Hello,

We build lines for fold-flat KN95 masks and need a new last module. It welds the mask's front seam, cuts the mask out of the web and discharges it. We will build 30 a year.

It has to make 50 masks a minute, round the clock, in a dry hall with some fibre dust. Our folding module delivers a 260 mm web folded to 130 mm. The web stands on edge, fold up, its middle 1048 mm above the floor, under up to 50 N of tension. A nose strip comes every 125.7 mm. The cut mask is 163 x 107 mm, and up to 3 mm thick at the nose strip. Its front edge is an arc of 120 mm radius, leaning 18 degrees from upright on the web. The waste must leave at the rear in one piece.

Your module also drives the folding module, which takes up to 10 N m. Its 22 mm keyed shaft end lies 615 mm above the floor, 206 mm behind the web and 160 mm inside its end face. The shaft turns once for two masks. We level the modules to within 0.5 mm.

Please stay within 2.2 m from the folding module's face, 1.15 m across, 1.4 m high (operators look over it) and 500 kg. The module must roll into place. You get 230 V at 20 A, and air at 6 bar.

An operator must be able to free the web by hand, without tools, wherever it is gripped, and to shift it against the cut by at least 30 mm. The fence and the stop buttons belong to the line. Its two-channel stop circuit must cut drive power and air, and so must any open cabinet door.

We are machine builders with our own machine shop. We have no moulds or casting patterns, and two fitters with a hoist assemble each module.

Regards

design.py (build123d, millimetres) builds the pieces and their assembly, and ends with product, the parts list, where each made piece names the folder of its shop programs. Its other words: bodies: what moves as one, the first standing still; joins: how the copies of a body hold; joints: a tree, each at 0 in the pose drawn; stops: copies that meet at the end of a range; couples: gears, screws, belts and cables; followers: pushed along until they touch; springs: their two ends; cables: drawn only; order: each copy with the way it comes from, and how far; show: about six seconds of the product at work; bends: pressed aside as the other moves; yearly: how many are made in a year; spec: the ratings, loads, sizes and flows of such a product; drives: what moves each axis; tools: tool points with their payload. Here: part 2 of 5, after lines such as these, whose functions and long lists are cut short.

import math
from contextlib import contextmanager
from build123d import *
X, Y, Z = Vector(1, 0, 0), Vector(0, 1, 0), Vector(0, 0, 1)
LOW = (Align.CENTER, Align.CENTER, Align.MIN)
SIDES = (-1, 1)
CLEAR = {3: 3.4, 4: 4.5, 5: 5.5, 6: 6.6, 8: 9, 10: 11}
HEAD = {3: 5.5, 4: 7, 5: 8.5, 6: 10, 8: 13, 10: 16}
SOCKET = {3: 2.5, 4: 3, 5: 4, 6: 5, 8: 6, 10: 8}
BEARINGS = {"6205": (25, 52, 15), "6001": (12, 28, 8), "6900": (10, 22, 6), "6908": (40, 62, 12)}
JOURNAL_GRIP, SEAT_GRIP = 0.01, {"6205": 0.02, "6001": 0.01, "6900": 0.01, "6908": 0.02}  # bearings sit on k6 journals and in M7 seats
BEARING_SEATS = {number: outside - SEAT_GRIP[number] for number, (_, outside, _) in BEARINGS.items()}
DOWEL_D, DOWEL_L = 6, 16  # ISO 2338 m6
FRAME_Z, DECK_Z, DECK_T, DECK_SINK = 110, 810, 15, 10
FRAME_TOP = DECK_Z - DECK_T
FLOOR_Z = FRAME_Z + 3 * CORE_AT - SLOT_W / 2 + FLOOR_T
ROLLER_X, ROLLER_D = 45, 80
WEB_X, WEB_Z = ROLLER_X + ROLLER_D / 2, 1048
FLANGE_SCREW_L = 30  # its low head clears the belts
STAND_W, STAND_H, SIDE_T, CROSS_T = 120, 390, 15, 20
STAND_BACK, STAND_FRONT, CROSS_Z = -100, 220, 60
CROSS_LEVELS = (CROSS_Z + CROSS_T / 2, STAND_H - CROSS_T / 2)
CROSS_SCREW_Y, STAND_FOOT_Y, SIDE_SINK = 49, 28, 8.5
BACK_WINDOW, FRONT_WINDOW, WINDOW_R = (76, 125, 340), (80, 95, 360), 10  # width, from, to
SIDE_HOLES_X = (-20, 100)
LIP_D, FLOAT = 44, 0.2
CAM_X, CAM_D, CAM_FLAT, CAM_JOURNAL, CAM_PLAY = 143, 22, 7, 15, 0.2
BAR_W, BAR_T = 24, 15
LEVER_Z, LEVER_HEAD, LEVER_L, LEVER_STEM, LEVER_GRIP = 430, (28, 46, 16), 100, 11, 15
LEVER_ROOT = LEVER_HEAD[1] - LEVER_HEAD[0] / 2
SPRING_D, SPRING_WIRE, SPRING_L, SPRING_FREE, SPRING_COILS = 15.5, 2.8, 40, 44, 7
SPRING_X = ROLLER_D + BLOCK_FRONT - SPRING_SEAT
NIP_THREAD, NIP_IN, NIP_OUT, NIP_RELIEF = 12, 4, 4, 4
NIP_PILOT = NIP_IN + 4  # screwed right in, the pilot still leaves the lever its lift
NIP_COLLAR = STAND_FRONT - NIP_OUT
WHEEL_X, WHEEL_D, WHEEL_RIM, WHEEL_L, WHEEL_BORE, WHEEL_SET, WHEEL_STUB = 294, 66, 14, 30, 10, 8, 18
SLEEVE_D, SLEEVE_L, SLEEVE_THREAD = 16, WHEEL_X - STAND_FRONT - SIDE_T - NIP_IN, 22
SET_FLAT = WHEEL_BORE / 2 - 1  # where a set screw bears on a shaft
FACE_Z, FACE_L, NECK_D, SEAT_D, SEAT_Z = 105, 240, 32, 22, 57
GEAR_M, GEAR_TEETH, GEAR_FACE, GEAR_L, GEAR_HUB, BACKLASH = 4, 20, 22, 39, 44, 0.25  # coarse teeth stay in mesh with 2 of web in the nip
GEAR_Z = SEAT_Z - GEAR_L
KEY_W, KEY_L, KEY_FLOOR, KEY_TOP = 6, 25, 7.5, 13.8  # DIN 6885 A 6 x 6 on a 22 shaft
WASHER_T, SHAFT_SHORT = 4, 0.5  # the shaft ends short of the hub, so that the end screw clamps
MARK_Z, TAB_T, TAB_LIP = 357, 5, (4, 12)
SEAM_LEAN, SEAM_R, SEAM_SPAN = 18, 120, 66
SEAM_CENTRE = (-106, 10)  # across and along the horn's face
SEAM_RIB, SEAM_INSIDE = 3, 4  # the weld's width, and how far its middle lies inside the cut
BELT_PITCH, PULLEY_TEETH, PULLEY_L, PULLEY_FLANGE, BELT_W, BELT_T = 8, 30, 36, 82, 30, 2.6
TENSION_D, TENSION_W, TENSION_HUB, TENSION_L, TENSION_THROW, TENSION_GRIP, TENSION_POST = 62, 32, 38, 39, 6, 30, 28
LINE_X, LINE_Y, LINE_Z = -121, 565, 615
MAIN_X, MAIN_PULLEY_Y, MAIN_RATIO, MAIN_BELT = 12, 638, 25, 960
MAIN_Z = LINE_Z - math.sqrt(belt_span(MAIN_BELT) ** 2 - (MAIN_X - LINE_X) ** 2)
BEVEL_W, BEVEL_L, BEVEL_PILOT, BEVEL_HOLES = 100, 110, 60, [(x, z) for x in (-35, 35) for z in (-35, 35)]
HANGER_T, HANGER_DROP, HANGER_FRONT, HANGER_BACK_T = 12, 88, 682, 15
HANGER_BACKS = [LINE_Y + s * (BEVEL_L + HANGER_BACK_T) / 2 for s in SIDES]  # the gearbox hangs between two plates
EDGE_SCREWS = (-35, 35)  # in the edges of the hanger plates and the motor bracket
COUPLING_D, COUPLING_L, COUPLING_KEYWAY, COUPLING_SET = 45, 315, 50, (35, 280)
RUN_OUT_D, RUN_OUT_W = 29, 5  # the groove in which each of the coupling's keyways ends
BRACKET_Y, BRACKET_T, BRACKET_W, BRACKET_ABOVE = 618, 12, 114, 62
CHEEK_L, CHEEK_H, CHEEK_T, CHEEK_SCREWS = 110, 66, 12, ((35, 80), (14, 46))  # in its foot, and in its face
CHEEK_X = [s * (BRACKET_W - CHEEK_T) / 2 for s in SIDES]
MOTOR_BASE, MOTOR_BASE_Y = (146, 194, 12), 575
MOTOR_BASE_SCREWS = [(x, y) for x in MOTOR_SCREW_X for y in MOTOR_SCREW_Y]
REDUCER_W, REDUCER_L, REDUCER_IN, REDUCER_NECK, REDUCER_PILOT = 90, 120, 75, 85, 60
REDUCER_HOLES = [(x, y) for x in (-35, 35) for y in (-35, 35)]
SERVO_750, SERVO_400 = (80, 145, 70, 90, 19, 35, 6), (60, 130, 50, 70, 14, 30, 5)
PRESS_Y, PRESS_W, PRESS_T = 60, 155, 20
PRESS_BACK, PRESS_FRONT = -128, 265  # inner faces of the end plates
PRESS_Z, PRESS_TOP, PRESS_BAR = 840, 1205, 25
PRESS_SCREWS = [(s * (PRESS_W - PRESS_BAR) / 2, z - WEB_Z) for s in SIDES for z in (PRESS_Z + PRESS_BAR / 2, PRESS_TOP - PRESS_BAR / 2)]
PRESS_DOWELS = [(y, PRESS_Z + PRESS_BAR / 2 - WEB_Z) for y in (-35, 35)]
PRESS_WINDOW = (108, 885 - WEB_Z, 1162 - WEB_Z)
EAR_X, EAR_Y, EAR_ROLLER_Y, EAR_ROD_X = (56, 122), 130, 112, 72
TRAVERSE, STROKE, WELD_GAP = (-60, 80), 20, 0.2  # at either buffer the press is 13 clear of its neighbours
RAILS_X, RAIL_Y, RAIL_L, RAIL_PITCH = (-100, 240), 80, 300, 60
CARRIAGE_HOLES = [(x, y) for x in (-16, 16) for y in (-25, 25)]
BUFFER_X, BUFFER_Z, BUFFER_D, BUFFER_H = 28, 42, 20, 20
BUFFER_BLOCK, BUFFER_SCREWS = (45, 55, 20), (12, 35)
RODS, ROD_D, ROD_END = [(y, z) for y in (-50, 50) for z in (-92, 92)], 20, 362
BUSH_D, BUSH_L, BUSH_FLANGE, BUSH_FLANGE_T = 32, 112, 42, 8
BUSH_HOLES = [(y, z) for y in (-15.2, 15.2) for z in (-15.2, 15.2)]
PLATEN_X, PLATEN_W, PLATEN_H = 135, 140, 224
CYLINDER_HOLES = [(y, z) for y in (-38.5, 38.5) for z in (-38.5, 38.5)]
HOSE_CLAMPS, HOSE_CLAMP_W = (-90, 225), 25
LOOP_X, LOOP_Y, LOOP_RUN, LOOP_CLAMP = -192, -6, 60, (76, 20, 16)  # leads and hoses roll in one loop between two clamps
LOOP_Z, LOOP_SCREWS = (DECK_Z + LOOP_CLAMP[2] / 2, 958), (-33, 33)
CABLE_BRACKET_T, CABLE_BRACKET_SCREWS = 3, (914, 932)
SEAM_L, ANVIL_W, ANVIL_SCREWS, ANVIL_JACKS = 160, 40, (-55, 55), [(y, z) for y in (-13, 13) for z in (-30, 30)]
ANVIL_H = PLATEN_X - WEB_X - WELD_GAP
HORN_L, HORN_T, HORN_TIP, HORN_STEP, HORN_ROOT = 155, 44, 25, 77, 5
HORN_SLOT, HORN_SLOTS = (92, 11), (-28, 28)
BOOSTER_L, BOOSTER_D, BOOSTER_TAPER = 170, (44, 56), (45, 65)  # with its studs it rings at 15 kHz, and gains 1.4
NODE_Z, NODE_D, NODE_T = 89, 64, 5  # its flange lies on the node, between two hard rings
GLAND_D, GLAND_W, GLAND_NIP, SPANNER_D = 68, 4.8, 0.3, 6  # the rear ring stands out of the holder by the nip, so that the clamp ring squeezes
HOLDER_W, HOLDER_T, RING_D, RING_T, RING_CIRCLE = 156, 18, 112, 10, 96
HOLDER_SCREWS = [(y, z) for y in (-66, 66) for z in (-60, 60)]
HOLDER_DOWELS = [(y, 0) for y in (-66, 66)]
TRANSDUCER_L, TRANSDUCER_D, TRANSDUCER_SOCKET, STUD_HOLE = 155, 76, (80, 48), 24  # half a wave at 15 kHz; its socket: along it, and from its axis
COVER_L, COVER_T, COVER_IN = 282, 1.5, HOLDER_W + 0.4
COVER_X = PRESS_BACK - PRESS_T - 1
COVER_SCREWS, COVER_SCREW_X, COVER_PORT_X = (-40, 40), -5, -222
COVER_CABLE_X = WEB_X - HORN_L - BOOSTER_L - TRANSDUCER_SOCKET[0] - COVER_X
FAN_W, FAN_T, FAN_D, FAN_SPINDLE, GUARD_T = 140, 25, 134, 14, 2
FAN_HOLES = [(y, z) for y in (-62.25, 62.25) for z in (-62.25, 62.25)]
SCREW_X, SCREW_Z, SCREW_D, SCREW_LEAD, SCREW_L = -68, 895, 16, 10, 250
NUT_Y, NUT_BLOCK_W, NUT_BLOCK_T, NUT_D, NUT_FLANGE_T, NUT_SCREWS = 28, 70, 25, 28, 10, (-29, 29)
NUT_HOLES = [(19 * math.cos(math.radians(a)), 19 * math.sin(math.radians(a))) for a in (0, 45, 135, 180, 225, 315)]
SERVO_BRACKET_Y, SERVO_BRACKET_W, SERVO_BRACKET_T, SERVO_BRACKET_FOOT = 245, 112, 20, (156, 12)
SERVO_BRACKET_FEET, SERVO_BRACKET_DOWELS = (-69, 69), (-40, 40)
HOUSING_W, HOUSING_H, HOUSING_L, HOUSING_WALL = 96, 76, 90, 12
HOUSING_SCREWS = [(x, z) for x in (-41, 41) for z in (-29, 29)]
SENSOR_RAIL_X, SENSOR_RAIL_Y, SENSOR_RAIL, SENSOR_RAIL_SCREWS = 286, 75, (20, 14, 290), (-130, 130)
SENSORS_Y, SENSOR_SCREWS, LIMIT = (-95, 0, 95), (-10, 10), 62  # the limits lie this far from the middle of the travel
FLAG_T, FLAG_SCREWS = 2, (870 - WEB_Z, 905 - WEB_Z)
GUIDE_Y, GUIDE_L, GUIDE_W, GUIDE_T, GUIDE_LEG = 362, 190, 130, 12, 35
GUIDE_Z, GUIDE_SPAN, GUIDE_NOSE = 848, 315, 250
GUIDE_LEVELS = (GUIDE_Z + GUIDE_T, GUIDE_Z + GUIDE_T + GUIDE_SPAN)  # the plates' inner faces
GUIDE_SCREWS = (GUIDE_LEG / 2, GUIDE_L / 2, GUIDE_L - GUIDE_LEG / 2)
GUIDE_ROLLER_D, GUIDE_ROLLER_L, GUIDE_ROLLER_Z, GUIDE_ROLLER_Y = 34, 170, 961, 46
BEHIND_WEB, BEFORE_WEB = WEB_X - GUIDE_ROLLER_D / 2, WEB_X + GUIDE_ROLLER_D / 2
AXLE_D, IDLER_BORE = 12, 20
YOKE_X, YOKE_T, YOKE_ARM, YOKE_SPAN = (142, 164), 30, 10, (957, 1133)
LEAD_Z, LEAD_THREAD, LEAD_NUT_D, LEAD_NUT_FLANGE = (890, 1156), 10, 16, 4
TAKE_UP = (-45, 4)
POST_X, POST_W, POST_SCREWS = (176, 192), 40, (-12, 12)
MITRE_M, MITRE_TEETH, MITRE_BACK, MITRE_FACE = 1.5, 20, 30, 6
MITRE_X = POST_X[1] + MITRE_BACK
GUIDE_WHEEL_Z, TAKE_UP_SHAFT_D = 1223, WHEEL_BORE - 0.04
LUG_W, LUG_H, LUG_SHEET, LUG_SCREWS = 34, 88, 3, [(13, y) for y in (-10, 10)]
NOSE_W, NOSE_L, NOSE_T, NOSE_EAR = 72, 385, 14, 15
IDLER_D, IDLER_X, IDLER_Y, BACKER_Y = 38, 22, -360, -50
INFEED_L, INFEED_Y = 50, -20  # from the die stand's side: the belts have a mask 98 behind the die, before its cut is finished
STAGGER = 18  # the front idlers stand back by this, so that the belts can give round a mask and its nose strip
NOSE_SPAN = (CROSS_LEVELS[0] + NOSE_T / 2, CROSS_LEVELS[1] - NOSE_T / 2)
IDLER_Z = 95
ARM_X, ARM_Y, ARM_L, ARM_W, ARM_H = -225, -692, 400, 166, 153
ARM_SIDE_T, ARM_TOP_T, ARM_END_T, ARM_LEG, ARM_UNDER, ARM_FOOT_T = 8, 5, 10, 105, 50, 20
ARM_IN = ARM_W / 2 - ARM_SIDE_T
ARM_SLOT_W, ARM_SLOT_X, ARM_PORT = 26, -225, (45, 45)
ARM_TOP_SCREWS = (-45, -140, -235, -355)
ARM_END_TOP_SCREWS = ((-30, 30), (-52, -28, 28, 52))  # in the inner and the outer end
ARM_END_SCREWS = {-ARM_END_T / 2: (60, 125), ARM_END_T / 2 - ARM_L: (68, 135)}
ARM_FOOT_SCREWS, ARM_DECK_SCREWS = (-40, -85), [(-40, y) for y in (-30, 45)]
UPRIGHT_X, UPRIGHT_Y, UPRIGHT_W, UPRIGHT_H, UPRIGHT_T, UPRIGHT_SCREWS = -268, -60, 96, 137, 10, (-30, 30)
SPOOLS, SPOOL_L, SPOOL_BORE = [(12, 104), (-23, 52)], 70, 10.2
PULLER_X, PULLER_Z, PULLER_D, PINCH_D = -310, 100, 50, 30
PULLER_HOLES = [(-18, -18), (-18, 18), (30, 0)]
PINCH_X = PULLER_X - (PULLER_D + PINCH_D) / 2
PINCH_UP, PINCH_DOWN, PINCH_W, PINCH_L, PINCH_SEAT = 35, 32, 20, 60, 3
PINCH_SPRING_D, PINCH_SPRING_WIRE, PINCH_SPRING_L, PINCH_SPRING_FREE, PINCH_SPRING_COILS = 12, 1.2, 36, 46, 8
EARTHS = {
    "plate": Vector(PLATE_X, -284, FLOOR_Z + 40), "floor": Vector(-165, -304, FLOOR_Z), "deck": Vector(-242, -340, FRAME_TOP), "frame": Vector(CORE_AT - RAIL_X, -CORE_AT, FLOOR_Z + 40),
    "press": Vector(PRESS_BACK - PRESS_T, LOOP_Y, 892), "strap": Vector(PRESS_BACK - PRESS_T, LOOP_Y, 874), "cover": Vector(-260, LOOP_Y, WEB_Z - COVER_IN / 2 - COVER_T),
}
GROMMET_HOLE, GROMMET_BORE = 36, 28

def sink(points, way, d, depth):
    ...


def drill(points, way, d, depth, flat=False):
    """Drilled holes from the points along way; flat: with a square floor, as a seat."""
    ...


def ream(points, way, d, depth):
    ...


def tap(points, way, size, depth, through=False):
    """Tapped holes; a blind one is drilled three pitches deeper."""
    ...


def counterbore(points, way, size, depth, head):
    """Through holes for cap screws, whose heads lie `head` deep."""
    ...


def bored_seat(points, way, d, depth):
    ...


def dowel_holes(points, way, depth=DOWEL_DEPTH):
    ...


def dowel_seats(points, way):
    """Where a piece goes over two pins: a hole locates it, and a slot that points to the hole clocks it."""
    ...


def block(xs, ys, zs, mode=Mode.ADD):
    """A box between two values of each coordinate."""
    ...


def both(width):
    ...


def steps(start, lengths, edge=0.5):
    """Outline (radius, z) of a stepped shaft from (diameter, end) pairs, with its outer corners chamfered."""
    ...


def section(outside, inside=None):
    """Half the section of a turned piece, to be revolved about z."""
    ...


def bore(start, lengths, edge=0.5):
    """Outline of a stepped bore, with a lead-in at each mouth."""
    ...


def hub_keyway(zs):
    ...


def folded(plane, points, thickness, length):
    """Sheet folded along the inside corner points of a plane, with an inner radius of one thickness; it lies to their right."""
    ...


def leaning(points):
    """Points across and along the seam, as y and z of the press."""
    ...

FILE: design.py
def make_bearing_sleeve():
    """It carries the bearing in the deck, and is clamped between gear and pulley"""
    with BuildPart() as sleeve:
        revolve(section(steps(0, [(BEARINGS["6908"][0] + JOURNAL_GRIP, PULLEY_L - GEAR_Z), (GEAR_HUB, PULLEY_L)]), bore(0, [(SEAT_D, PULLEY_L)])), Axis.Z)
    return sleeve.part


def make_tension_post():
    """It brings a tension roller down to the lower belts"""
    with BuildPart() as post:
        revolve(section(steps(0, [(TENSION_POST, PULLEY_L)]), bore(0, [(CLEAR[10], PULLEY_L)])), Axis.Z)
    return post.part


def make_end_washer():
    with BuildPart() as washer:
        revolve(section(steps(0, [(NECK_D, WASHER_T)]), bore(0, [(CLEAR[8], WASHER_T)], edge=0.3)), Axis.Z)
    return washer.part


CAM_TOP = LEVER_Z + LEVER_HEAD[2]
CAM_FLATS = [(CAM_FLAT, (CROSS_Z, CROSS_Z + CROSS_T + 2)), (CAM_FLAT, (STAND_H - CROSS_T - 2, STAND_H)), (CAM_JOURNAL / 2 - 1.5, (LEVER_Z + 2, CAM_TOP))]


def make_camshaft():
    """Its flats leave the blocks free; its round pushes them back, and stays there."""
    with BuildPart() as shaft:
        revolve(section(steps(CROSS_Z - BAR_T, [(CAM_JOURNAL - 0.06, CROSS_Z + FLOAT), (CAM_D, STAND_H - FLOAT), (CAM_JOURNAL - 0.06, CAM_TOP)])), Axis.Z)
        for x, zs in CAM_FLATS:
            block((x, CAM_D), both(CAM_D), zs, Mode.SUBTRACT)
    return shaft.part


def make_cam_bar():
    with BuildPart() as bar:
        with BuildSketch():
            RectangleRounded(BAR_W, STAND_W, 2)
        extrude(amount=BAR_T)
        ream([(0, 0, BAR_T)], -Z, CAM_JOURNAL, BAR_T)
        counterbore([(0, s * CROSS_SCREW_Y, BAR_T) for s in SIDES], -Z, 6, BAR_T, 6.5)
    return bar.part


def make_lever_head():
    width, length, height = LEVER_HEAD
    with BuildPart() as head:
        with BuildSketch():
            with Locations((0, -width / 2)):
                RectangleRounded(width, length, 3, align=(Align.CENTER, Align.MIN))
        extrude(amount=height)
        ream([(0, 0, height)], -Z, CAM_JOURNAL, height)
        tap([(width / 2, 0, height / 2)], -X, 6, width / 2, through=True)
        tap([(0, LEVER_ROOT, height / 2)], -Y, 8, 15)
    return head.part


def make_lever():
    with BuildPart() as lever:
        revolve(section(steps(-12, [(8, -2.5), (6.2, 0), (LEVER_STEM, LEVER_L - 42), (LEVER_GRIP, LEVER_L)], edge=0.8)), Axis.Z)
    return lever.part


def make_pressure_screw(tip):
    """Pilot from x = tip in the stand, collar and thread; the handwheel sits against its shoulder at z = 0."""
    lengths = [(8.5, SPRING_X + SPRING_L), (16, NIP_COLLAR), (9.5, NIP_COLLAR + NIP_RELIEF), (NIP_THREAD, WHEEL_X), (WHEEL_BORE - 0.02, WHEEL_X + WHEEL_STUB)]
    with BuildPart() as screw:
        revolve(section(steps(tip - WHEEL_X, [(d, x - WHEEL_X) for d, x in lengths], edge=0.6)), Axis.Z)
        block((SET_FLAT, WHEEL_BORE), both(WHEEL_BORE), (WHEEL_SET - 4, WHEEL_STUB), Mode.SUBTRACT)
    return screw.part


def make_nip_screw():
    return make_pressure_screw(SPRING_X + NIP_PILOT)


def make_die_screw():
    return make_pressure_screw(SPRING_X)


def make_stop_sleeve():
    """Screwed up to the handwheel with thread lock, it meets the front plate at the springs' full load."""
    with BuildPart() as sleeve:
        revolve(section(steps(-SLEEVE_L, [(SLEEVE_D, 0)], edge=0.3)), Axis.Z)
        drill([(0, 0, -SLEEVE_L)], Z, NIP_THREAD + 0.5, SLEEVE_L - SLEEVE_THREAD)
        tap([(0, 0, 0)], -Z, NIP_THREAD, SLEEVE_THREAD, through=True)
    return sleeve.part


def make_handwheel():
    hub, dish = 26, 48
    with BuildPart() as wheel:  # the rim is knurled
        revolve(section(steps(0, [(hub, WHEEL_L - WHEEL_RIM), (WHEEL_D, WHEEL_L)], edge=2)), Axis.Z)
        drill([(0, 0, WHEEL_L)], -Z, dish, 2, flat=True)
        ream([(0, 0, 0)], Z, WHEEL_BORE, WHEEL_STUB + 1)
        tap([(hub / 2, 0, WHEEL_SET)], -X, 5, hub / 2, through=True)
    return wheel.part


def make_spring(outside, wire, length):
    with BuildPart() as spring:
        Cylinder(outside / 2, length, align=LOW)
        sink([(0, 0, 0)], Z, outside - 2 * wire, length)
    return spring.part


def make_nip_spring():
    return make_spring(SPRING_D, SPRING_WIRE, SPRING_L)


def make_sensor_tab():
    """Its screw lies at its origin; its lip lies on the cross plate, and keeps it square."""
    sensor, top = (SIDE_HOLES_X[1] - ROLLER_D, MARK_Z - CROSS_LEVELS[1]), CROSS_T / 2 + TAB_LIP[0]
    with BuildPart() as tab:
        with BuildSketch():
            with Locations((sensor[0] / 2, top)):
                Rectangle(sensor[0] + 22, top + 10 - sensor[1], align=(Align.CENTER, Align.MAX))
            fillet(vertices().group_by(Axis.Y)[0], 6)
        extrude(amount=TAB_T)
        block((-11, sensor[0] + 11), (CROSS_T / 2, top), (-TAB_LIP[1], 0))
        drill([(0, 0, TAB_T)], -Z, CLEAR[6], TAB_T)
        drill([(*sensor, TAB_T)], -Z, CLEAR[8], TAB_T)
    return tab.part


# ---------------------------------------------------------------- main drive

def make_hanger_front():
    """A guard before the pulley. It is short enough to come off under the end rail, when the belt is changed."""
    with BuildPart() as plate:
        with BuildSketch():
            Rectangle(BEVEL_W, 2 * HANGER_DROP)
            Circle(COUPLING_D / 2 + 2.5, mode=Mode.SUBTRACT)
        extrude(amount=HANGER_T)
        tap([(x, -HANGER_DROP, HANGER_T / 2) for x in EDGE_SCREWS], Y, 6, 15)
    return plate.part


def make_hanger_back():
    """The gearbox's spigot enters it at its origin; y is up."""
    top = FRAME_TOP - LINE_Z
    with BuildPart() as plate:
        with BuildSketch():
            with Locations((0, -HANGER_DROP)):
                Rectangle(BEVEL_W, top + HANGER_DROP, align=(Align.CENTER, Align.MIN))
        extrude(amount=HANGER_BACK_T)
        bored_seat([(0, 0, 0)], Z, BEVEL_PILOT, HANGER_BACK_T)
        counterbore([(x, y, HANGER_BACK_T) for x, y in BEVEL_HOLES], -Z, 8, HANGER_BACK_T, SIDE_SINK)
        tap([(x, top, HANGER_BACK_T / 2) for x in EDGE_SCREWS], -Y, 8, 22)
        tap([(x, -HANGER_DROP, HANGER_BACK_T / 2) for x in EDGE_SCREWS], Y, 6, 15)
    return plate.part


HANGER_FLOOR_HOLES = [(x, y - LINE_Y) for y in (*HANGER_BACKS, HANGER_FRONT + HANGER_T / 2) for x in EDGE_SCREWS]


def make_hanger_floor():
    back = HANGER_BACKS[0] - HANGER_BACK_T / 2
    with BuildPart() as plate:
        with BuildSketch():
            with Locations((0, back - LINE_Y)):
                Rectangle(BEVEL_W, HANGER_FRONT + HANGER_T - back, align=(Align.CENTER, Align.MIN))
            with Locations((-22, MAIN_PULLEY_Y + PULLEY_L / 2 + 2 - LINE_Y)):  # the belt passes here
                RectangleRounded(BEVEL_W, BELT_W + 10, 7, align=(Align.MIN, Align.CENTER), mode=Mode.SUBTRACT)
        extrude(amount=HANGER_T)
        drill([(x, y, HANGER_T) for x, y in HANGER_FLOOR_HOLES], -Z, CLEAR[6], HANGER_T)
    return plate.part


def make_line_coupling():
    """Hands the drive on to the folding module: 22 H7 with a DIN 6885 keyway at each end.

    It has no bearing of its own and floats between the two shaft ends: over its length, 0.5 of offset bends them with about 50 MPa.
    """
    depth = 60
    with BuildPart() as sleeve:
        revolve(section(steps(0, [(COUPLING_D, COUPLING_L)])), Axis.Z)
        for z, way in ((0, Z), (COUPLING_L, -Z)):
            drill([(0, 0, z)], way, SEAT_D - 0.3, depth + 10, flat=True)
            ream([(0, 0, z)], way, SEAT_D, depth)
            sink([(0, 0, z + way.Z * COUPLING_KEYWAY)], way, RUN_OUT_D, RUN_OUT_W)
            hub_keyway((z, z + way.Z * COUPLING_KEYWAY))
        tap([(COUPLING_D / 2, 0, z) for z in COUPLING_SET], -X, 6, COUPLING_D / 2 - KEY_TOP + 1, through=True)
    return sleeve.part


def make_motor_bracket():
    """The reducer's shaft runs through its origin; y is up."""
    drop = MAIN_Z - FLOOR_Z - MOTOR_BASE[2]
    with BuildPart() as bracket:
        with BuildSketch():
            with Locations((0, -drop)):
                Rectangle(BRACKET_W, drop + BRACKET_ABOVE, align=(Align.CENTER, Align.MIN))
            chamfer(vertices().group_by(Axis.Y)[-1], 12)
        extrude(amount=BRACKET_T)
        bored_seat([(0, 0, 0)], Z, REDUCER_PILOT, BRACKET_T)
        drill([(x, y - drop, BRACKET_T) for x in CHEEK_X for y in CHEEK_SCREWS[1]], -Z, CLEAR[6], BRACKET_T)
        counterbore([(x, y, BRACKET_T) for x, y in REDUCER_HOLES], -Z, 6, BRACKET_T, 6.5)
        tap([(x, -drop, BRACKET_T / 2) for x in EDGE_SCREWS], Y, 6, 17)
    return bracket.part


def make_motor_cheek():
    """It props the bracket against the belt's pull; x runs back from the bracket, y is up."""
    with BuildPart() as cheek:
        with BuildSketch():
            Polygon((0, 0), (CHEEK_L, 0), (CHEEK_L, 12), (8, CHEEK_H), (0, CHEEK_H), align=None)
        extrude(amount=CHEEK_T / 2, both=True)
        tap([(x, 0, 0) for x in CHEEK_SCREWS[0]], Y, 6, 17)
        tap([(0, y, 0) for y in CHEEK_SCREWS[1]], X, 6, 15)
    return cheek.part


BRACKET_FEET = [(x, BRACKET_Y + BRACKET_T / 2) for x in EDGE_SCREWS] + [(x, BRACKET_Y - y) for x in CHEEK_X for y in CHEEK_SCREWS[0]]


def make_motor_base():
    width, length, thickness = MOTOR_BASE
    with BuildPart() as base:
        with BuildSketch():
            RectangleRounded(width, length, 2)
        extrude(amount=thickness)
        drill([(x, y, 0) for x, y in MOTOR_BASE_SCREWS], Z, CLEAR[8], thickness)
        counterbore([(x, y - MOTOR_BASE_Y, 0) for x, y in BRACKET_FEET], Z, 6, thickness, 6.5)
    return base.part


# ---------------------------------------------------------------- flying press

def ear(side):
    """The lug that carries a guide roller and a guide rod beside the press."""
    with BuildSketch(mode=Mode.PRIVATE) as lug:
        with Locations((sum(EAR_X) / 2, side * (EAR_Y - 35))):
            RectangleRounded(EAR_X[1] - EAR_X[0], 70, 8)
    return lug.sketch


EAR_AXLES = [(x, s * EAR_ROLLER_Y) for x in (BEFORE_WEB, EAR_ROD_X) for s in SIDES]


def make_press_base():
    with BuildPart() as base:
        with BuildSketch():
            with Locations((PRESS_BACK, 0)):
                Rectangle(PRESS_FRONT - PRESS_BACK, PRESS_W, align=(Align.MIN, Align.CENTER))
            add([ear(s) for s in SIDES])
            fillet([v for v in vertices() if EAR_X[0] - 1 < v.X < EAR_X[1] + 1 and abs(v.Y) < PRESS_W / 2 + 1], 9)
        extrude(amount=PRESS_BAR)
        counterbore([(x + dx, dy, PRESS_BAR) for x in RAILS_X for dx, dy in CARRIAGE_HOLES], -Z, 5, PRESS_BAR, 10)
        counterbore([(x, y, 0) for x, y in EAR_AXLES], Z, 5, PRESS_BAR, 6)
        tap([(x, -PRESS_W / 2, PRESS_BAR / 2) for x in HOSE_CLAMPS], Y, 4, 12)
        tap([(SCREW_X + x, NUT_Y + NUT_BLOCK_T / 2, PRESS_BAR) for x in NUT_SCREWS], -Z, 6, 15)
        for x, way in ((PRESS_BACK, X), (PRESS_FRONT, -X)):
            tap([(x, y, PRESS_BAR / 2) for y, z in PRESS_SCREWS if z < 0], way, 8, 21)
            dowel_holes([(x, y, PRESS_BAR / 2) for y, _ in PRESS_DOWELS], way)
    return base.part


def make_press_bar():
    """The bar on the +y side; the other is the same, turned over."""
    middle = (PRESS_W - PRESS_BAR) / 2
    with BuildPart() as bar:
        with BuildSketch():
            with Locations((PRESS_BACK, middle)):
                Rectangle(PRESS_FRONT - PRESS_BACK, PRESS_BAR, align=(Align.MIN, Align.CENTER))
            add(ear(1))
            fillet([v for v in vertices() if EAR_X[0] - 1 < v.X < EAR_X[1] + 1 and abs(v.Y - PRESS_W / 2) < 1], 9)
        extrude(amount=PRESS_BAR / 2, both=True)
        drill([(x, y, PRESS_BAR / 2) for x, y in EAR_AXLES if y > 0], -Z, CLEAR[5], PRESS_BAR)
        for x, way in ((PRESS_BACK, X), (PRESS_FRONT, -X)):
            tap([(x, middle, 0)], way, 8, 21)
    return bar.part


def press_end():
    """Outline of both end plates: the weld axis runs through the origin, y is up."""
    with BuildSketch(mode=Mode.PRIVATE) as outline:
        with Locations((0, PRESS_Z - WEB_Z)):
            Rectangle(PRESS_W, PRESS_TOP - PRESS_Z, align=(Align.CENTER, Align.MIN))
    return outline.sketch


def make_press_front_plate():
    with BuildPart() as plate:
        with BuildSketch():
            add(press_end())
            Circle(24, mode=Mode.SUBTRACT)  # the floating joint passes here
        extrude(amount=PRESS_T)
        bored_seat([(x, y, PRESS_T) for x, y in RODS], -Z, BUSH_D, PRESS_T)
        dowel_seats([(x, y, 0) for x, y in PRESS_DOWELS], Z)
        counterbore([(x, y, PRESS_T) for x, y in PRESS_SCREWS], -Z, 8, PRESS_T, SIDE_SINK)
        tap([(x + dx, y + dy, PRESS_T) for x, y in RODS for dx, dy in BUSH_HOLES], -Z, 5, 12)
        tap([(x, y, PRESS_T) for x, y in CYLINDER_HOLES], -Z, 8, PRESS_T, through=True)
        tap([(0, y, PRESS_T) for y in FLAG_SCREWS], -Z, 4, 10)
    return plate.part


def make_press_back_plate():
    width, low, high = PRESS_WINDOW
    with BuildPart() as plate:
        with BuildSketch():
            add(press_end())
            with Locations((0, (low + high) / 2)):
                RectangleRounded(width, high - low, WINDOW_R, mode=Mode.SUBTRACT)
        extrude(amount=PRESS_T)
        counterbore([(x, y, PRESS_T) for x, y in PRESS_SCREWS], -Z, 8, PRESS_T, SIDE_SINK)
        tap([(x, y, PRESS_T) for x, y in HOLDER_SCREWS], -Z, 8, PRESS_T, through=True)
        dowel_seats([(x, y, 0) for x, y in PRESS_DOWELS], Z)
        dowel_holes([(x, y, PRESS_T) for x, y in HOLDER_DOWELS], -Z)
        tap([(PRESS_Y - LOOP_Y, z - WEB_Z, PRESS_T) for z in (*CABLE_BRACKET_SCREWS, EARTHS["press"].Z, EARTHS["strap"].Z)], -Z, 4, 10)
    return plate.part


ANVIL_HOLES = leaning([(0, v) for v in ANVIL_SCREWS])
ROD_SEAT = 6


def make_platen():
    """Rods and cylinder meet its face at z = PRESS_T, the anvil the other."""
    with BuildPart() as platen:
        with BuildSketch():
            RectangleRounded(PLATEN_W, PLATEN_H, 4)
        extrude(amount=PRESS_T)
        bored_seat([(x, y, PRESS_T) for x, y in RODS], -Z, ROD_D, ROD_SEAT)
        drill([(x, y, PRESS_T) for x, y in RODS + ANVIL_HOLES], -Z, CLEAR[8], PRESS_T)
        tap([(x, y, PRESS_T) for x, y in leaning(ANVIL_JACKS)], -Z, 6, PRESS_T, through=True)  # levelling screws
        tap([(0, 0, PRESS_T)], -Z, 16, PRESS_T, through=True)
    return platen.part


ROD_X = PLATEN_X + PRESS_T - ROD_SEAT


def make_guide_rod():
    with BuildPart() as rod:
        revolve(section(steps(0, [(ROD_D, ROD_END - ROD_X)], edge=1)), Axis.Z)
        tap([(0, 0, 0)], Z, 8, 20)
    return rod.part


def make_seam_anvil(stock=0.0):
    """A curved rib, which seals the mask's front from the fold to the chin, just inside the die's cut"""
    rise = 2
    with BuildPart() as anvil:
        with BuildSketch():
            RectangleRounded(ANVIL_W, SEAM_L, 3)
        extrude(amount=ANVIL_H - rise)
        with BuildSketch(Plane.XY.offset(ANVIL_H - rise)):
            with BuildLine(mode=Mode.PRIVATE):
                seam = CenterArc((-SEAM_CENTRE[0], SEAM_CENTRE[1]), SEAM_R - SEAM_INSIDE, 180 - SEAM_SPAN / 2, SEAM_SPAN)
            SlotArc(seam, SEAM_RIB)
        extrude(amount=rise + stock)
        tap([(0, v, 0) for v in ANVIL_SCREWS], Z, 8, 18)
    return anvil.part


def make_horn():
    """A slotted half-wave block for 15 kHz; its face lies at x = 0, its width along y."""
    with BuildPart() as horn:
        block((-HORN_L, 0), both(SEAM_L), both(HORN_T))
        for s in SIDES:
            block((-HORN_STEP, 0), both(SEAM_L), (s * HORN_TIP / 2, s * HORN_T), Mode.SUBTRACT)
        fillet([e for e in edges().filter_by(Axis.Y) if abs(e.center().X + HORN_STEP) < 1 and abs(e.center().Z) < HORN_TIP / 2 + 1], HORN_ROOT)
        with BuildSketch():
            with Locations(*[(-HORN_L / 2, y) for y in HORN_SLOTS]):
                SlotOverall(*HORN_SLOT)
        extrude(amount=HORN_T, both=True, mode=Mode.SUBTRACT)
        tap([(-HORN_L, 0, 0)], X, 16, STUD_HOLE)
    return horn.part


def spanner_holes(d, z):
    """Four holes for a pin spanner, with which the stack's joints are tightened."""
    for way in (X, Y, -X, -Y):
        drill([Z * z - way * (d / 2)], way, SPANNER_D, SPANNER_D)


def make_booster():
    """z runs from the horn to the transducer"""
    with BuildPart() as booster:
        thin, thick = steps(0, [(BOOSTER_D[0], BOOSTER_TAPER[0])]), steps(BOOSTER_TAPER[1], [(BOOSTER_D[1], NODE_Z - NODE_T / 2), (NODE_D, NODE_Z + NODE_T / 2), (BOOSTER_D[1], BOOSTER_L)])
        revolve(section([*thin[:2], *[(d / 2, z) for d, z in zip(BOOSTER_D, BOOSTER_TAPER)], *thick[2:]]), Axis.Z)
        spanner_holes(BOOSTER_D[1], BOOSTER_L - 15)
        tap([(0, 0, 0)], Z, 16, STUD_HOLE)
        tap([(0, 0, BOOSTER_L)], -Z, 16, STUD_HOLE)
    return booster.part


RING_HOLES = [(RING_CIRCLE / 2 * math.cos(math.radians(a)), RING_CIRCLE / 2 * math.sin(math.radians(a))) for a in range(0, 360, 90)]

def make_stack_holder():
    with BuildPart() as holder:
        with BuildSketch():
            RectangleRounded(HOLDER_W, HOLDER_W, 3)
            Circle(BOOSTER_D[1] / 2 + 1, mode=Mode.SUBTRACT)
        extrude(amount=HOLDER_T)
        bored_seat([(0, 0, HOLDER_T)], -Z, GLAND_D, NODE_T + 2 * GLAND_W - GLAND_NIP)
        dowel_seats([(x, y, 0) for x, y in HOLDER_DOWELS], Z)
        drill([(x, y, HOLDER_T) for x, y in HOLDER_SCREWS], -Z, CLEAR[8], HOLDER_T)
        tap([(x, y, HOLDER_T) for x, y in RING_HOLES], -Z, 6, HOLDER_T, through=True)
        for s in SIDES:
            tap([(x, s * HOLDER_W / 2, -COVER_SCREW_X + 1) for x in COVER_SCREWS], -s * Y, 4, 10)
    return holder.part


def make_node_ring():
    """Two of them hold the stack rigidly against the weld's force. The booster's flange lies on z = 0, and the rim centres it"""
    rim = 2
    with BuildPart() as ring:
        revolve(section(steps(-GLAND_W, [(GLAND_D - 0.1, rim)], edge=0.3), bore(-GLAND_W, [(BOOSTER_D[1] + 2, 0), (NODE_D + 0.1, rim)], edge=0.3)), Axis.Z)
    return ring.part


def make_clamp_ring():
    with BuildPart() as ring:
        with BuildSketch():
            Circle(RING_D / 2)
            Circle(BOOSTER_D[1] / 2 + 1, mode=Mode.SUBTRACT)
        extrude(amount=RING_T)
        drill([(x, y, RING_T) for x, y in RING_HOLES], -Z, CLEAR[6], RING_T)
    return ring.part


def make_stack_hood():
    """Top and sides of the stack's cover; x runs back from 0."""
    half = COVER_IN / 2
    with BuildPart() as hood:
        add(folded(Plane.YZ.offset(-COVER_L), [(half, -half - COVER_T), (half, half), (-half, half), (-half, -half - COVER_T)], COVER_T, COVER_L))
        with BuildSketch(Plane.XY.offset(half)):
            with Locations((-128, 0)):
                with GridLocations(18, 68, 7, 2):
                    SlotOverall(48, 4, rotation=90)
            with Locations((COVER_PORT_X, 0)):
                Circle(GROMMET_HOLE / 2)
            with Locations(*[(COVER_SCREW_X, y) for y in COVER_SCREWS]):
                Circle(CLEAR[4] / 2)
        extrude(amount=COVER_T, mode=Mode.SUBTRACT)
    return hood.part


def make_stack_tray():
    """Bottom and fan end of the cover, welded into the hood."""
    half = COVER_IN / 2
    with BuildPart() as tray:
        add(folded(Plane.XZ.offset(-half), [(COVER_T - COVER_L, half), (COVER_T - COVER_L, -half), (0, -half)], COVER_T, COVER_IN))
        chamfer(edges().filter_by(Axis.X).group_by(Axis.Z)[-1], COVER_T)  # clear of the hood's bends
        sink([(-COVER_L, 0, 0)], X, FAN_D, COVER_T)
        sink([(-COVER_L, y, z) for y, z in FAN_HOLES], X, CLEAR[4], COVER_T)
        sink([(COVER_SCREW_X, y, -half) for y in COVER_SCREWS], -Z, CLEAR[4], COVER_T)
        sink([(COVER_CABLE_X, 0, -half)], -Z, GROMMET_HOLE, COVER_T)
        sink([EARTHS["cover"] - Vector(COVER_X, PRESS_Y, WEB_Z)], Z, CLEAR[4], COVER_T)
    return tray.part


CABLE_BRACKET_AT = Vector(PRESS_BACK - PRESS_T, LOOP_Y, LOOP_Z[1] - LOOP_CLAMP[2] / 2)


def make_cable_bracket():
    """It carries the moving end of the cable loop, on its top at z = 0"""
    t, width = CABLE_BRACKET_T, LOOP_CLAMP[1]
    middle, holes = LOOP_X - CABLE_BRACKET_AT.X, [z - CABLE_BRACKET_AT.Z for z in CABLE_BRACKET_SCREWS]
    with BuildPart() as bracket:
        add(folded(Plane.XZ.offset(-width / 2), [(-t, holes[0] - 9), (-t, -t), (middle - LOOP_CLAMP[0] / 2 - 2, -t)], t, width))
        sink([(0, 0, z) for z in holes], -X, CLEAR[4], t)
        tap([(middle + x, 0, 0) for x in LOOP_SCREWS], -Z, 4, t, through=True)
    return bracket.part


def make_buffer_block():
    """The buffer stands on its face at x = 0; y is up"""
    length, height, thickness = BUFFER_BLOCK
    with BuildPart() as stop:
        with BuildSketch():
            Rectangle(length, height, align=Align.MIN)
            chamfer(vertices().group_by(Axis.Y)[-1].sort_by(Axis.X)[-1], 26)
        extrude(amount=thickness / 2, both=True)
        tap([(x, 0, 0) for x in BUFFER_SCREWS], Y, 8, 18)
        tap([(0, BUFFER_Z, 0)], X, 6, 14)
    return stop.part


NUT_DROP, NUT_ABOVE = SCREW_Z - PRESS_Z - PRESS_BAR, 22


def make_nut_block():
    """The ball screw runs through its origin; y is up."""
    with BuildPart() as mount:
        with BuildSketch():
            with Locations((0, -NUT_DROP)):
                Rectangle(NUT_BLOCK_W, NUT_DROP + NUT_ABOVE, align=(Align.CENTER, Align.MIN))
        extrude(amount=NUT_BLOCK_T)
        bored_seat([(0, 0, NUT_BLOCK_T)], -Z, NUT_D, NUT_BLOCK_T)
        tap([(x, y, NUT_BLOCK_T) for x, y in NUT_HOLES], -Z, 5, 13)
        drill([(x, NUT_ABOVE, NUT_BLOCK_T / 2) for x in NUT_SCREWS], -Y, CLEAR[6], NUT_DROP + NUT_ABOVE)
    return mount.part


def make_servo_bracket():
    drop, (_, outside, width) = SCREW_Z - DECK_Z, BEARINGS["6001"]
    with BuildPart() as bracket:
        with BuildSketch():
            with Locations((0, -drop)):
                Rectangle(SERVO_BRACKET_W, drop + HOUSING_H / 2 + 4, align=(Align.CENTER, Align.MIN))
                Rectangle(*SERVO_BRACKET_FOOT, align=(Align.CENTER, Align.MIN))
            fillet([v for v in vertices().group_by(Axis.Y)[1] if abs(v.X) < SERVO_BRACKET_W / 2 + 1], 5.5)
        extrude(amount=SERVO_BRACKET_T)
        bored_seat([(0, 0, SERVO_BRACKET_T)], -Z, BEARING_SEATS["6001"], 2 * width)
        drill([(0, 0, SERVO_BRACKET_T)], -Z, outside - 5, SERVO_BRACKET_T)
        counterbore([(x, y, 0) for x, y in HOUSING_SCREWS], Z, 6, SERVO_BRACKET_T, 7)
        drill([(x, -drop, SERVO_BRACKET_T / 2) for x in SERVO_BRACKET_FEET], Y, CLEAR[8], SERVO_BRACKET_FOOT[1])
        dowel_seats([(x, -drop, SERVO_BRACKET_T / 2) for x in SERVO_BRACKET_DOWELS], Y)
    return bracket.part


def flange_holes(servo):
    reach = servo[3] / 2 / math.sqrt(2)
    return [(sx * reach, sy * reach) for sx in SIDES for sy in SIDES]


def make_coupling_housing():
    """Open above and below, for the coupling's screws; the ball screw runs along y."""
    with BuildPart() as housing:
        with BuildSketch():
            with Locations((0, HOUSING_L / 2)):
                Rectangle(HOUSING_W, HOUSING_L)
                RectangleRounded(HOUSING_W - 2 * HOUSING_WALL - 4, HOUSING_L - 2 * HOUSING_WALL, 11, mode=Mode.SUBTRACT)
        extrude(amount=HOUSING_H / 2, both=True)
        drill([(0, 0, 0)], Y, 24, HOUSING_WALL)
        bored_seat([(0, HOUSING_L, 0)], -Y, SERVO_400[2], 4)
        sink([(0, HOUSING_L, 0)], -Y, 36, HOUSING_WALL)  # the coupling goes in here
        tap([(x, 0, z) for x, z in HOUSING_SCREWS], Y, 6, 14)
        tap([(x, HOUSING_L, z) for x, z in flange_holes(SERVO_400)], -Y, 5, HOUSING_WALL + 2, through=True)
    return housing.part


def make_sensor_rail():
    width, height, length = SENSOR_RAIL
    with BuildPart() as rail:
        with BuildSketch(Plane.XZ):
            Rectangle(width, height, align=(Align.CENTER, Align.MIN))
            with Locations(*[(s * width / 2, height / 2) for s in SIDES]):
                Rectangle(6, 5, mode=Mode.SUBTRACT)
        extrude(amount=length / 2, both=True)
        counterbore([(0, y, height) for y in SENSOR_RAIL_SCREWS], -Z, 5, height, 5.5)
        tap([(0, y + dy, height) for y in SENSORS_Y for dy in SENSOR_SCREWS], -Z, 3, 7)
    return rail.part


def make_flag():
    """Its blade reaches a limit sensor at LIMIT, with room to brake before the buffer."""
    blade, bottom = 2 * (SENSORS_Y[-1] - LIMIT), DECK_Z + SENSOR_RAIL[1] + 8 - WEB_Z
    with BuildPart() as flag:
        with BuildSketch():
            with Locations((0, bottom)):
                RectangleRounded(20, FLAG_SCREWS[1] + 10 - bottom, 2, align=(Align.CENTER, Align.MIN))
            with Locations((SENSOR_RAIL_Y - PRESS_Y - sum(TRAVERSE) / 2, bottom)):
                Rectangle(blade, 16, align=(Align.CENTER, Align.MIN))
            with Locations(*[(0, y) for y in FLAG_SCREWS]):
                Circle(CLEAR[4] / 2, mode=Mode.SUBTRACT)
        extrude(amount=FLAG_T)
    return flag.part


# ---------------------------------------------------------------- take-up, idlers and outfeed

GUIDE_HOLES = [(x, GUIDE_LEVELS[1] + GUIDE_T / 2) for x in GUIDE_SCREWS] + [(x, GUIDE_Z + GUIDE_T / 2) for x in GUIDE_SCREWS[::2]]


def make_guide_frame():
    """An arch that the web runs through; y is up from the deck."""
    height = GUIDE_LEVELS[1] + GUIDE_T + 2 - DECK_Z
    with BuildPart() as frame:
        with BuildSketch():
            Rectangle(GUIDE_L, height, align=Align.MIN)
            with Locations((GUIDE_L / 2, 0)):
                RectangleRounded(GUIDE_L - 2 * GUIDE_LEG, 2 * (height - GUIDE_LEG), WINDOW_R, mode=Mode.SUBTRACT)
        extrude(amount=GUIDE_T / 2, both=True)
        counterbore([(x, z - DECK_Z, GUIDE_T / 2) for x, z in GUIDE_HOLES], -Z, 5, GUIDE_T, 6)
        tap([(x, 0, 0) for x in GUIDE_SCREWS[::2]], Y, 6, 17)
    return frame.part


def make_guide_plate():
    """Top and bottom of the take-up; its outer face lies at z = GUIDE_T."""
    half = GUIDE_W / 2
    with BuildPart() as plate:
        with BuildSketch():
            outline = [(0, half), (GUIDE_L, half), (GUIDE_L + 20, half - 20), (GUIDE_NOSE, half - 20)]
            Polygon(*[(x, -y) for x, y in outline], *reversed(outline), align=None)
            fillet(vertices().group_by(Axis.X)[-2], 10)
            with Locations((88, 0)):
                RectangleRounded(126, 72, 7, mode=Mode.SUBTRACT)
        extrude(amount=GUIDE_T)
        counterbore([(BEHIND_WEB, s * GUIDE_ROLLER_Y, GUIDE_T) for s in SIDES] + [(sum(POST_X) / 2, y, GUIDE_T) for y in POST_SCREWS], -Z, 5, GUIDE_T, 6)
        counterbore([(x, y, GUIDE_T) for x, y in LUG_SCREWS], -Z, 4, GUIDE_T, 5)
        ream([(MITRE_X, 0, GUIDE_T)], -Z, WHEEL_BORE, GUIDE_T)
        for s in SIDES:
            tap([(x, s * half, GUIDE_T / 2) for x in GUIDE_SCREWS], -s * Y, 5, 16)
    return plate.part


def make_sensor_lug():
    """It hangs under the take-up's top plate, for an M12 print mark sensor where the web is printed."""
    t = LUG_SHEET
    with BuildPart() as lug:
        add(folded(Plane.XZ.offset(-LUG_W / 2), [(22, -t), (t, -t), (t, -LUG_H)], t, LUG_W))
        fillet(edges().filter_by(Axis.X).group_by(Axis.Z)[0], 14)
        sink([(0, 0, 16 - LUG_H)], X, 12.5, t)
        tap([(x, y, 0) for x, y in LUG_SCREWS], -Z, 4, t, through=True)
    return lug.part


def make_screw_post():
    with BuildPart() as post:
        block(both(POST_W), (0, GUIDE_SPAN), (0, POST_X[1] - POST_X[0]))
        ream([(0, z - GUIDE_LEVELS[0], POST_X[1] - POST_X[0]) for z in LEAD_Z], -Z, LEAD_THREAD, POST_X[1] - POST_X[0])
        for y, way in ((0, Y), (GUIDE_SPAN, -Y)):
            tap([(x, y, (POST_X[1] - POST_X[0]) / 2) for x in POST_SCREWS], way, 5, 12)
    return post.part


def make_yoke():
    """x as in the machine, y up from the web's middle."""
    with BuildPart() as yoke:
        with BuildSketch():
            with Locations((YOKE_X[0], LEAD_Z[0] - 14 - WEB_Z)):
                Rectangle(YOKE_X[1] - YOKE_X[0], LEAD_Z[1] - LEAD_Z[0] + 28, align=Align.MIN)
            with Locations(*[(BEFORE_WEB - 12, z - WEB_Z) for z in (YOKE_SPAN[0] - YOKE_ARM, YOKE_SPAN[1])]):
                Rectangle(YOKE_X[1] - BEFORE_WEB, YOKE_ARM, align=Align.MIN)
            with Locations((YOKE_X[1], 0)):  # this pad stops on the post
                Rectangle(2 * (POST_X[0] - TAKE_UP[1] - YOKE_X[1]), 20)
            fillet([v for v in vertices() if YOKE_X[0] - 1 < v.X < YOKE_X[1] + 1 and LEAD_Z[0] < v.Y + WEB_Z < LEAD_Z[1]], 7)
        extrude(amount=YOKE_T / 2, both=True)
        ream([(YOKE_X[1], z - WEB_Z, 0) for z in LEAD_Z], -X, LEAD_NUT_D, YOKE_X[1] - YOKE_X[0] + 1)
        for z, way in ((YOKE_SPAN[0] - YOKE_ARM, Y), (YOKE_SPAN[1] + YOKE_ARM, -Y)):
            drill([(BEFORE_WEB, z - WEB_Z, 0)], way, CLEAR[5], YOKE_ARM)
    return yoke.part


LEAD_END = YOKE_X[0] + TAKE_UP[0]  # a lock nut stops the yoke here
LEAD_COLLAR, LEAD_TIP, LEAD_FLAT = POST_X[0] - 3, LEAD_END - 14, POST_X[1] - POST_X[0] + 2


def make_lead_screw():
    """z as x in the machine, from the post's inner face."""
    start, collar = LEAD_TIP - POST_X[0], LEAD_COLLAR - POST_X[0]
    with BuildPart() as screw:
        revolve(section(steps(start, [(LEAD_THREAD, collar - 3), (7.8, collar), (16, -FLOAT), (LEAD_THREAD - 0.04, MITRE_X - 12 - POST_X[0])])), Axis.Z)
        block((SET_FLAT, LEAD_THREAD), both(LEAD_THREAD), (LEAD_FLAT, LEAD_FLAT + MITRE_BACK), Mode.SUBTRACT)
    return screw.part


def make_lead_nut():
    length = YOKE_X[1] - YOKE_X[0]
    with BuildPart() as nut:
        revolve(section(steps(-length, [(LEAD_NUT_D + 0.05, 0), (22, LEAD_NUT_FLANGE)])), Axis.Z)
        tap([(0, 0, LEAD_NUT_FLANGE)], -Z, LEAD_THREAD, length + LEAD_NUT_FLANGE, through=True)
    return nut.part


MITRE_SET = 6  # a mitre gear's set screw, from the back of its hub
SHAFT_FLATS = [z - MITRE_BACK + MITRE_SET - GUIDE_Z for z in LEAD_Z] + [GUIDE_WHEEL_Z + WHEEL_SET - GUIDE_Z]


def make_take_up_shaft():
    """The bottom plate's underside lies at z = 0; a collar bears there."""
    with BuildPart() as shaft:
        revolve(section(steps(-12, [(TAKE_UP_SHAFT_D, GUIDE_WHEEL_Z + WHEEL_STUB - GUIDE_Z)])), Axis.Z)
        for z in SHAFT_FLATS:
            block((SET_FLAT, WHEEL_BORE), both(WHEEL_BORE), (z - 4, z + 4), Mode.SUBTRACT)
    return shaft.part


def make_idler(outside, length):
    """A tube with the seat of a 6900 in each end."""
    seat, width = BEARING_SEATS["6900"], BEARINGS["6900"][2]
    with BuildPart() as tube:
        revolve(section(steps(0, [(outside, length)]), bore(0, [(seat, width), (IDLER_BORE, length - width), (seat, length)], edge=0.3)), Axis.Z)
    return tube.part


def make_guide_roller():
    return make_idler(GUIDE_ROLLER_D, GUIDE_ROLLER_L)


def make_nose_idler():
    return make_idler(IDLER_D, FACE_L)


def make_axle(span, low, length):
    """An axle between two faces at span, for a roller whose lower end is at low."""
    journal, _, width = BEARINGS["6900"]
    first, total, seat, end = low - span[0], span[1] - span[0], journal + JOURNAL_GRIP, journal - 0.2
    outline = steps(0, [(end, first - 1), (seat, first + width), (AXLE_D, first + length - width), (seat, first + length), (end, total)], edge=0.3)
    outline[3], outline[-3] = (seat / 2, first), (end / 2, first + length + 1)  # a cone leads each bearing on to its seat
    with BuildPart() as axle:
        revolve(section(outline), Axis.Z)
        tap([(0, 0, 0)], Z, 5, 13)
        tap([(0, 0, total)], -Z, 5, 13)
    return axle.part


EAR_SPAN = (PRESS_Z + PRESS_BAR, PRESS_TOP - PRESS_BAR)
EAR_ROLLER_Z = GUIDE_ROLLER_Z + EAR_SPAN[0] - GUIDE_LEVELS[0]  # the press takes the take-up's axles


def make_guide_axle():
    return make_axle(GUIDE_LEVELS, GUIDE_ROLLER_Z, GUIDE_ROLLER_L)


def make_yoke_axle():
    return make_axle(YOKE_SPAN, GUIDE_ROLLER_Z, GUIDE_ROLLER_L)


def make_nose_axle():
    return make_axle(NOSE_SPAN, IDLER_Z, FACE_L)


NOSE_EARS = [ROLLER_X + x - WEB_X for x in SIDE_HOLES_X]


INFEED_IDLERS = {"rear": (-IDLER_X, INFEED_Y), "front": (IDLER_X, INFEED_Y - STAGGER)}
NOSE_IDLERS = {"rear": (-IDLER_X, IDLER_Y), "front": (IDLER_X, IDLER_Y + STAGGER)}


def nose_outline(length):
    """A tongue with two ears, by which it is screwed to a stand's side."""
    with BuildSketch(mode=Mode.PRIVATE) as outline:
        Rectangle(NOSE_W, length, align=(Align.CENTER, Align.MAX))
        Rectangle(2 * NOSE_EARS[1] + 20, NOSE_EAR, align=(Align.CENTER, Align.MAX))
        fillet(vertices().group_by(Axis.Y)[0], 8)
        fillet([v for v in vertices() if abs(v.Y + NOSE_EAR) < 1 and abs(v.X) < NOSE_W / 2 + 1], 7)
    return outline.sketch


def make_outfeed_plate():
    with BuildPart() as plate:
        with BuildSketch():
            add(nose_outline(NOSE_L))
            with Locations(*[(s * IDLER_X, IDLER_Y + 12) for s in SIDES], (-IDLER_X, BACKER_Y)):  # belt take-up
                SlotOverall(48, CLEAR[5] + 1, rotation=90, mode=Mode.SUBTRACT)
        extrude(amount=NOSE_T / 2, both=True)
        drill([(x, -NOSE_EAR, 0) for x in NOSE_EARS], Y, CLEAR[6], NOSE_EAR)
    return plate.part


def make_infeed_plate():
    """On the die stand's side, it carries the idlers that bring the belts up to the die."""
    with BuildPart() as plate:
        extrude(nose_outline(INFEED_L), amount=NOSE_T / 2, both=True)
        drill([(x, y, NOSE_T / 2) for x, y in INFEED_IDLERS.values()], -Z, CLEAR[5], NOSE_T)
        drill([(x, -NOSE_EAR, 0) for x in NOSE_EARS], Y, CLEAR[6], NOSE_EAR)
    return plate.part


# ---------------------------------------------------------------- scrap arm

ARM_SIDE_HOLES = [(x, z) for x, zs in ARM_END_SCREWS.items() for z in zs] + [(x, ARM_FOOT_T / 2) for x in ARM_FOOT_SCREWS]


def make_arm_side(motor):
    """y is up from the deck."""
    with BuildPart() as side:
        with BuildSketch():
            Polygon((0, 0), (0, ARM_H), (-ARM_L, ARM_H), (-ARM_L, ARM_UNDER), (-ARM_LEG, ARM_UNDER), (-ARM_LEG, 0), align=None)
        extrude(amount=ARM_SIDE_T / 2, both=True)
        drill([(x, y, ARM_SIDE_T / 2) for x, y in ARM_SIDE_HOLES], -Z, CLEAR[4], ARM_SIDE_T)
        tap([(x, ARM_H, 0) for x in ARM_TOP_SCREWS], -Y, 4, 10)
        if motor:
            drill([(PULLER_X + x, PULLER_Z + y, ARM_SIDE_T / 2) for x, y in PULLER_HOLES], -Z, CLEAR[4], ARM_SIDE_T)
        else:
            tap([(PINCH_X, PULLER_Z + PINCH_UP, ARM_SIDE_T / 2)], -Z, 8, ARM_SIDE_T, through=True)
    return side.part


def make_arm_motor_side():
    return make_arm_side(motor=True)


def make_arm_lever_side():
    return make_arm_side(motor=False)


ARM_TOP_HOLES = [(x, s * (ARM_W - ARM_SIDE_T) / 2) for x in ARM_TOP_SCREWS for s in SIDES] + [(x, y) for x, ys in zip(ARM_END_SCREWS, ARM_END_TOP_SCREWS) for y in ys]
UPRIGHT_HOLES = [(UPRIGHT_X + x, UPRIGHT_Y + UPRIGHT_T / 2) for x in UPRIGHT_SCREWS]


def make_arm_top():
    with BuildPart() as top:
        with BuildSketch():
            Rectangle(ARM_L, ARM_W, align=(Align.MAX, Align.CENTER))
            with Locations((-ARM_L, 0)):
                SlotOverall(2 * (ARM_L + ARM_SLOT_X), ARM_SLOT_W, mode=Mode.SUBTRACT)
        extrude(amount=ARM_TOP_T)
        drill([(x, y, ARM_TOP_T) for x, y in ARM_TOP_HOLES + UPRIGHT_HOLES], -Z, CLEAR[4], ARM_TOP_T)
    return top.part


PINCH_Y = PINCH_L / 2 - ARM_IN


def make_arm_end(outer):
    """x across the arm, y up from the deck; the outer end's inside lies at z = ARM_END_T."""
    bottom = ARM_UNDER if outer else 0
    with BuildPart() as end:
        with BuildSketch():
            with Locations((0, bottom)):
                Rectangle(2 * ARM_IN, ARM_H - bottom, align=(Align.CENTER, Align.MIN))
            if outer:  # the strip is threaded in through this slot
                with Locations((0, ARM_H)):
                    SlotOverall(2 * (ARM_H - bottom - 12), ARM_SLOT_W, rotation=90, mode=Mode.SUBTRACT)
                with Locations((42, ARM_UNDER + 28)):
                    Circle(14, mode=Mode.SUBTRACT)
            else:
                with Locations(ARM_PORT):  # the motor's cable
                    Circle(GROMMET_HOLE / 2, mode=Mode.SUBTRACT)
        extrude(amount=ARM_END_T)
        for s in SIDES:
            tap([(s * ARM_IN, y, ARM_END_T / 2) for y in list(ARM_END_SCREWS.values())[outer]], -s * X, 4, 10)
        tap([(x, ARM_H, ARM_END_T / 2) for x in ARM_END_TOP_SCREWS[outer]], -Y, 4, 10)
        if outer:
            drill([(PINCH_Y, PULLER_Z - PINCH_DOWN, ARM_END_T)], -Z, PINCH_SPRING_D + 0.5, PINCH_SEAT, flat=True)
    return end.part


def make_arm_outer_end():
    return make_arm_end(outer=True)


def make_arm_inner_end():
    return make_arm_end(outer=False)


def make_arm_foot():
    with BuildPart() as foot:
        block((-ARM_LEG, -ARM_END_T), both(2 * ARM_IN), (0, ARM_FOOT_T))
        drill([(x, y, ARM_FOOT_T) for x, y in ARM_DECK_SCREWS], -Z, CLEAR[8], ARM_FOOT_T)
        for s in SIDES:
            tap([(x, s * ARM_IN, ARM_FOOT_T / 2) for x in ARM_FOOT_SCREWS], -s * Y, 4, 10)
    return foot.part


def make_spool_upright():
    with BuildPart() as upright:
        with BuildSketch():
            Rectangle(UPRIGHT_W, UPRIGHT_H, align=(Align.CENTER, Align.MIN))
            chamfer(vertices().group_by(Axis.Y)[-1], 20)
        extrude(amount=UPRIGHT_T)
        tap([(x, y, UPRIGHT_T) for x, y in SPOOLS], -Z, 8, UPRIGHT_T, through=True)
        tap([(x, 0, UPRIGHT_T / 2) for x in UPRIGHT_SCREWS], Y, 4, 13)
    return upright.part


def make_spool():
    length = SPOOL_L - 0.5
    with BuildPart() as spool:
        revolve(section(steps(0, [(18, 24), (38, 28), (18, length - 4), (38, length)]), bore(0, [(SPOOL_BORE, length)])), Axis.Z)
    return spool.part


def make_scrap_wheel():
    """Its rim is knurled"""
    hub = 24
    with BuildPart() as wheel:
        revolve(section(steps(-10, [(PULLER_D, 10), (hub, 24)]), bore(-10, [(10, 24)])), Axis.Z)
        tap([(hub / 2, 0, 17)], -X, 5, hub / 2, through=True)
    return wheel.part


def make_pinch_lever():
    """It swings about z; y is up"""
    length = PINCH_L - 0.4
    with BuildPart() as lever:
        with BuildSketch():
            with Locations((0, PINCH_W / 2)):
                RectangleRounded(PINCH_W, PINCH_UP + PINCH_DOWN + PINCH_W, 4, align=(Align.CENTER, Align.MAX))
        extrude(amount=length)
        ream([(0, 0, length)], -Z, 10, length)
        tap([(0, -PINCH_UP, length)], -Z, 10, 18)
        drill([(PINCH_W / 2, -PINCH_UP - PINCH_DOWN, PINCH_L / 2)], -X, PINCH_SPRING_D + 0.5, PINCH_SEAT, flat=True)
    return lever.part


def make_pinch_spring():
    return make_spring(PINCH_SPRING_D, PINCH_SPRING_WIRE, PINCH_SPRING_L)


# ---------------------------------------------------------------- bought parts

def hex_socket(z, across, depth):
    with BuildSketch(Plane.XY.offset(z)) as socket:
        RegularPolygon(across / 2, 6, major_radius=False)
    extrude(socket.sketch, amount=-depth, mode=Mode.SUBTRACT)


def make_cap_screw(size, length):
    with BuildPart() as screw:
        revolve(section([(size / 2 - 0.5, -length), (size / 2, 0.5 - length), (size / 2, 0), (HEAD[size] / 2, 0), (HEAD[size] / 2, 0.9 * size), (HEAD[size] / 2 - 0.1 * size, size)]), Axis.Z)
        hex_socket(size, SOCKET[size], 0.55 * size)
    return screw.part


def make_button_screw(size, length):
    with BuildPart() as screw:
        revolve(section([(size / 2 - 0.5, -length), (size / 2, 0.5 - length), (size / 2, 0), (0.95 * size, 0), (0.95 * size, 0.08 * size), (0.86 * size, 0.22 * size), (0.4 * size, 0.55 * size)]), Axis.Z)
        hex_socket(0.55 * size, SOCKET[size] - 0.5, 0.33 * size)
    return screw.part


def make_flange_screw():
    """ISO 7380-2, M8."""
    with BuildPart() as screw:
        revolve(section([(3.5, -FLANGE_SCREW_L), (4, 0.5 - FLANGE_SCREW_L), (4, 0), (8.9, 0), (8.9, 1.5), (6.8, 1.5), (3.5, 4.4)]), Axis.Z)
        hex_socket(4.4, 5, 2.6)
    return screw.part


def make_set_screw(size, length):
    with BuildPart() as screw:
        revolve(section([(size / 2 - 0.6, -length), (size / 2, 0.6 - length), (size / 2, 0)]), Axis.Z)
        hex_socket(0, size / 2, min(0.5 * size, length / 2))
    return screw.part


def make_nut(size, across, height):
    with BuildPart() as nut:
        with BuildSketch():
            RegularPolygon(across / 2, 6, major_radius=False)
            Circle(size / 2, mode=Mode.SUBTRACT)
        extrude(amount=height)
    return nut.part


def make_lock_nut():
    """ISO 7040, M10, with its nylon ring."""
    with BuildPart() as nut:
        add(make_nut(10, 16, 8.4))
        revolve(section([(7.5, 8.4), (7.5, 10.3), (6.4, 11.4)], [(5, 8.4), (5, 11.4)]), Axis.Z)
    return nut.part


def make_washer(hole, outside, thickness):
    with BuildPart() as washer:
        Cylinder(outside / 2, thickness, align=LOW)
        sink([(0, 0, 0)], Z, hole, thickness)
    return washer.part


def make_stud():
    with BuildPart() as stud:
        revolve(section(steps(-40, [(16, 0)], edge=1)), Axis.Z)
    return stud.part


def make_dowel():
    with BuildPart() as dowel:
        revolve(section(steps(0, [(DOWEL_D, DOWEL_L)], edge=0.6)), Axis.Z)
    return dowel.part
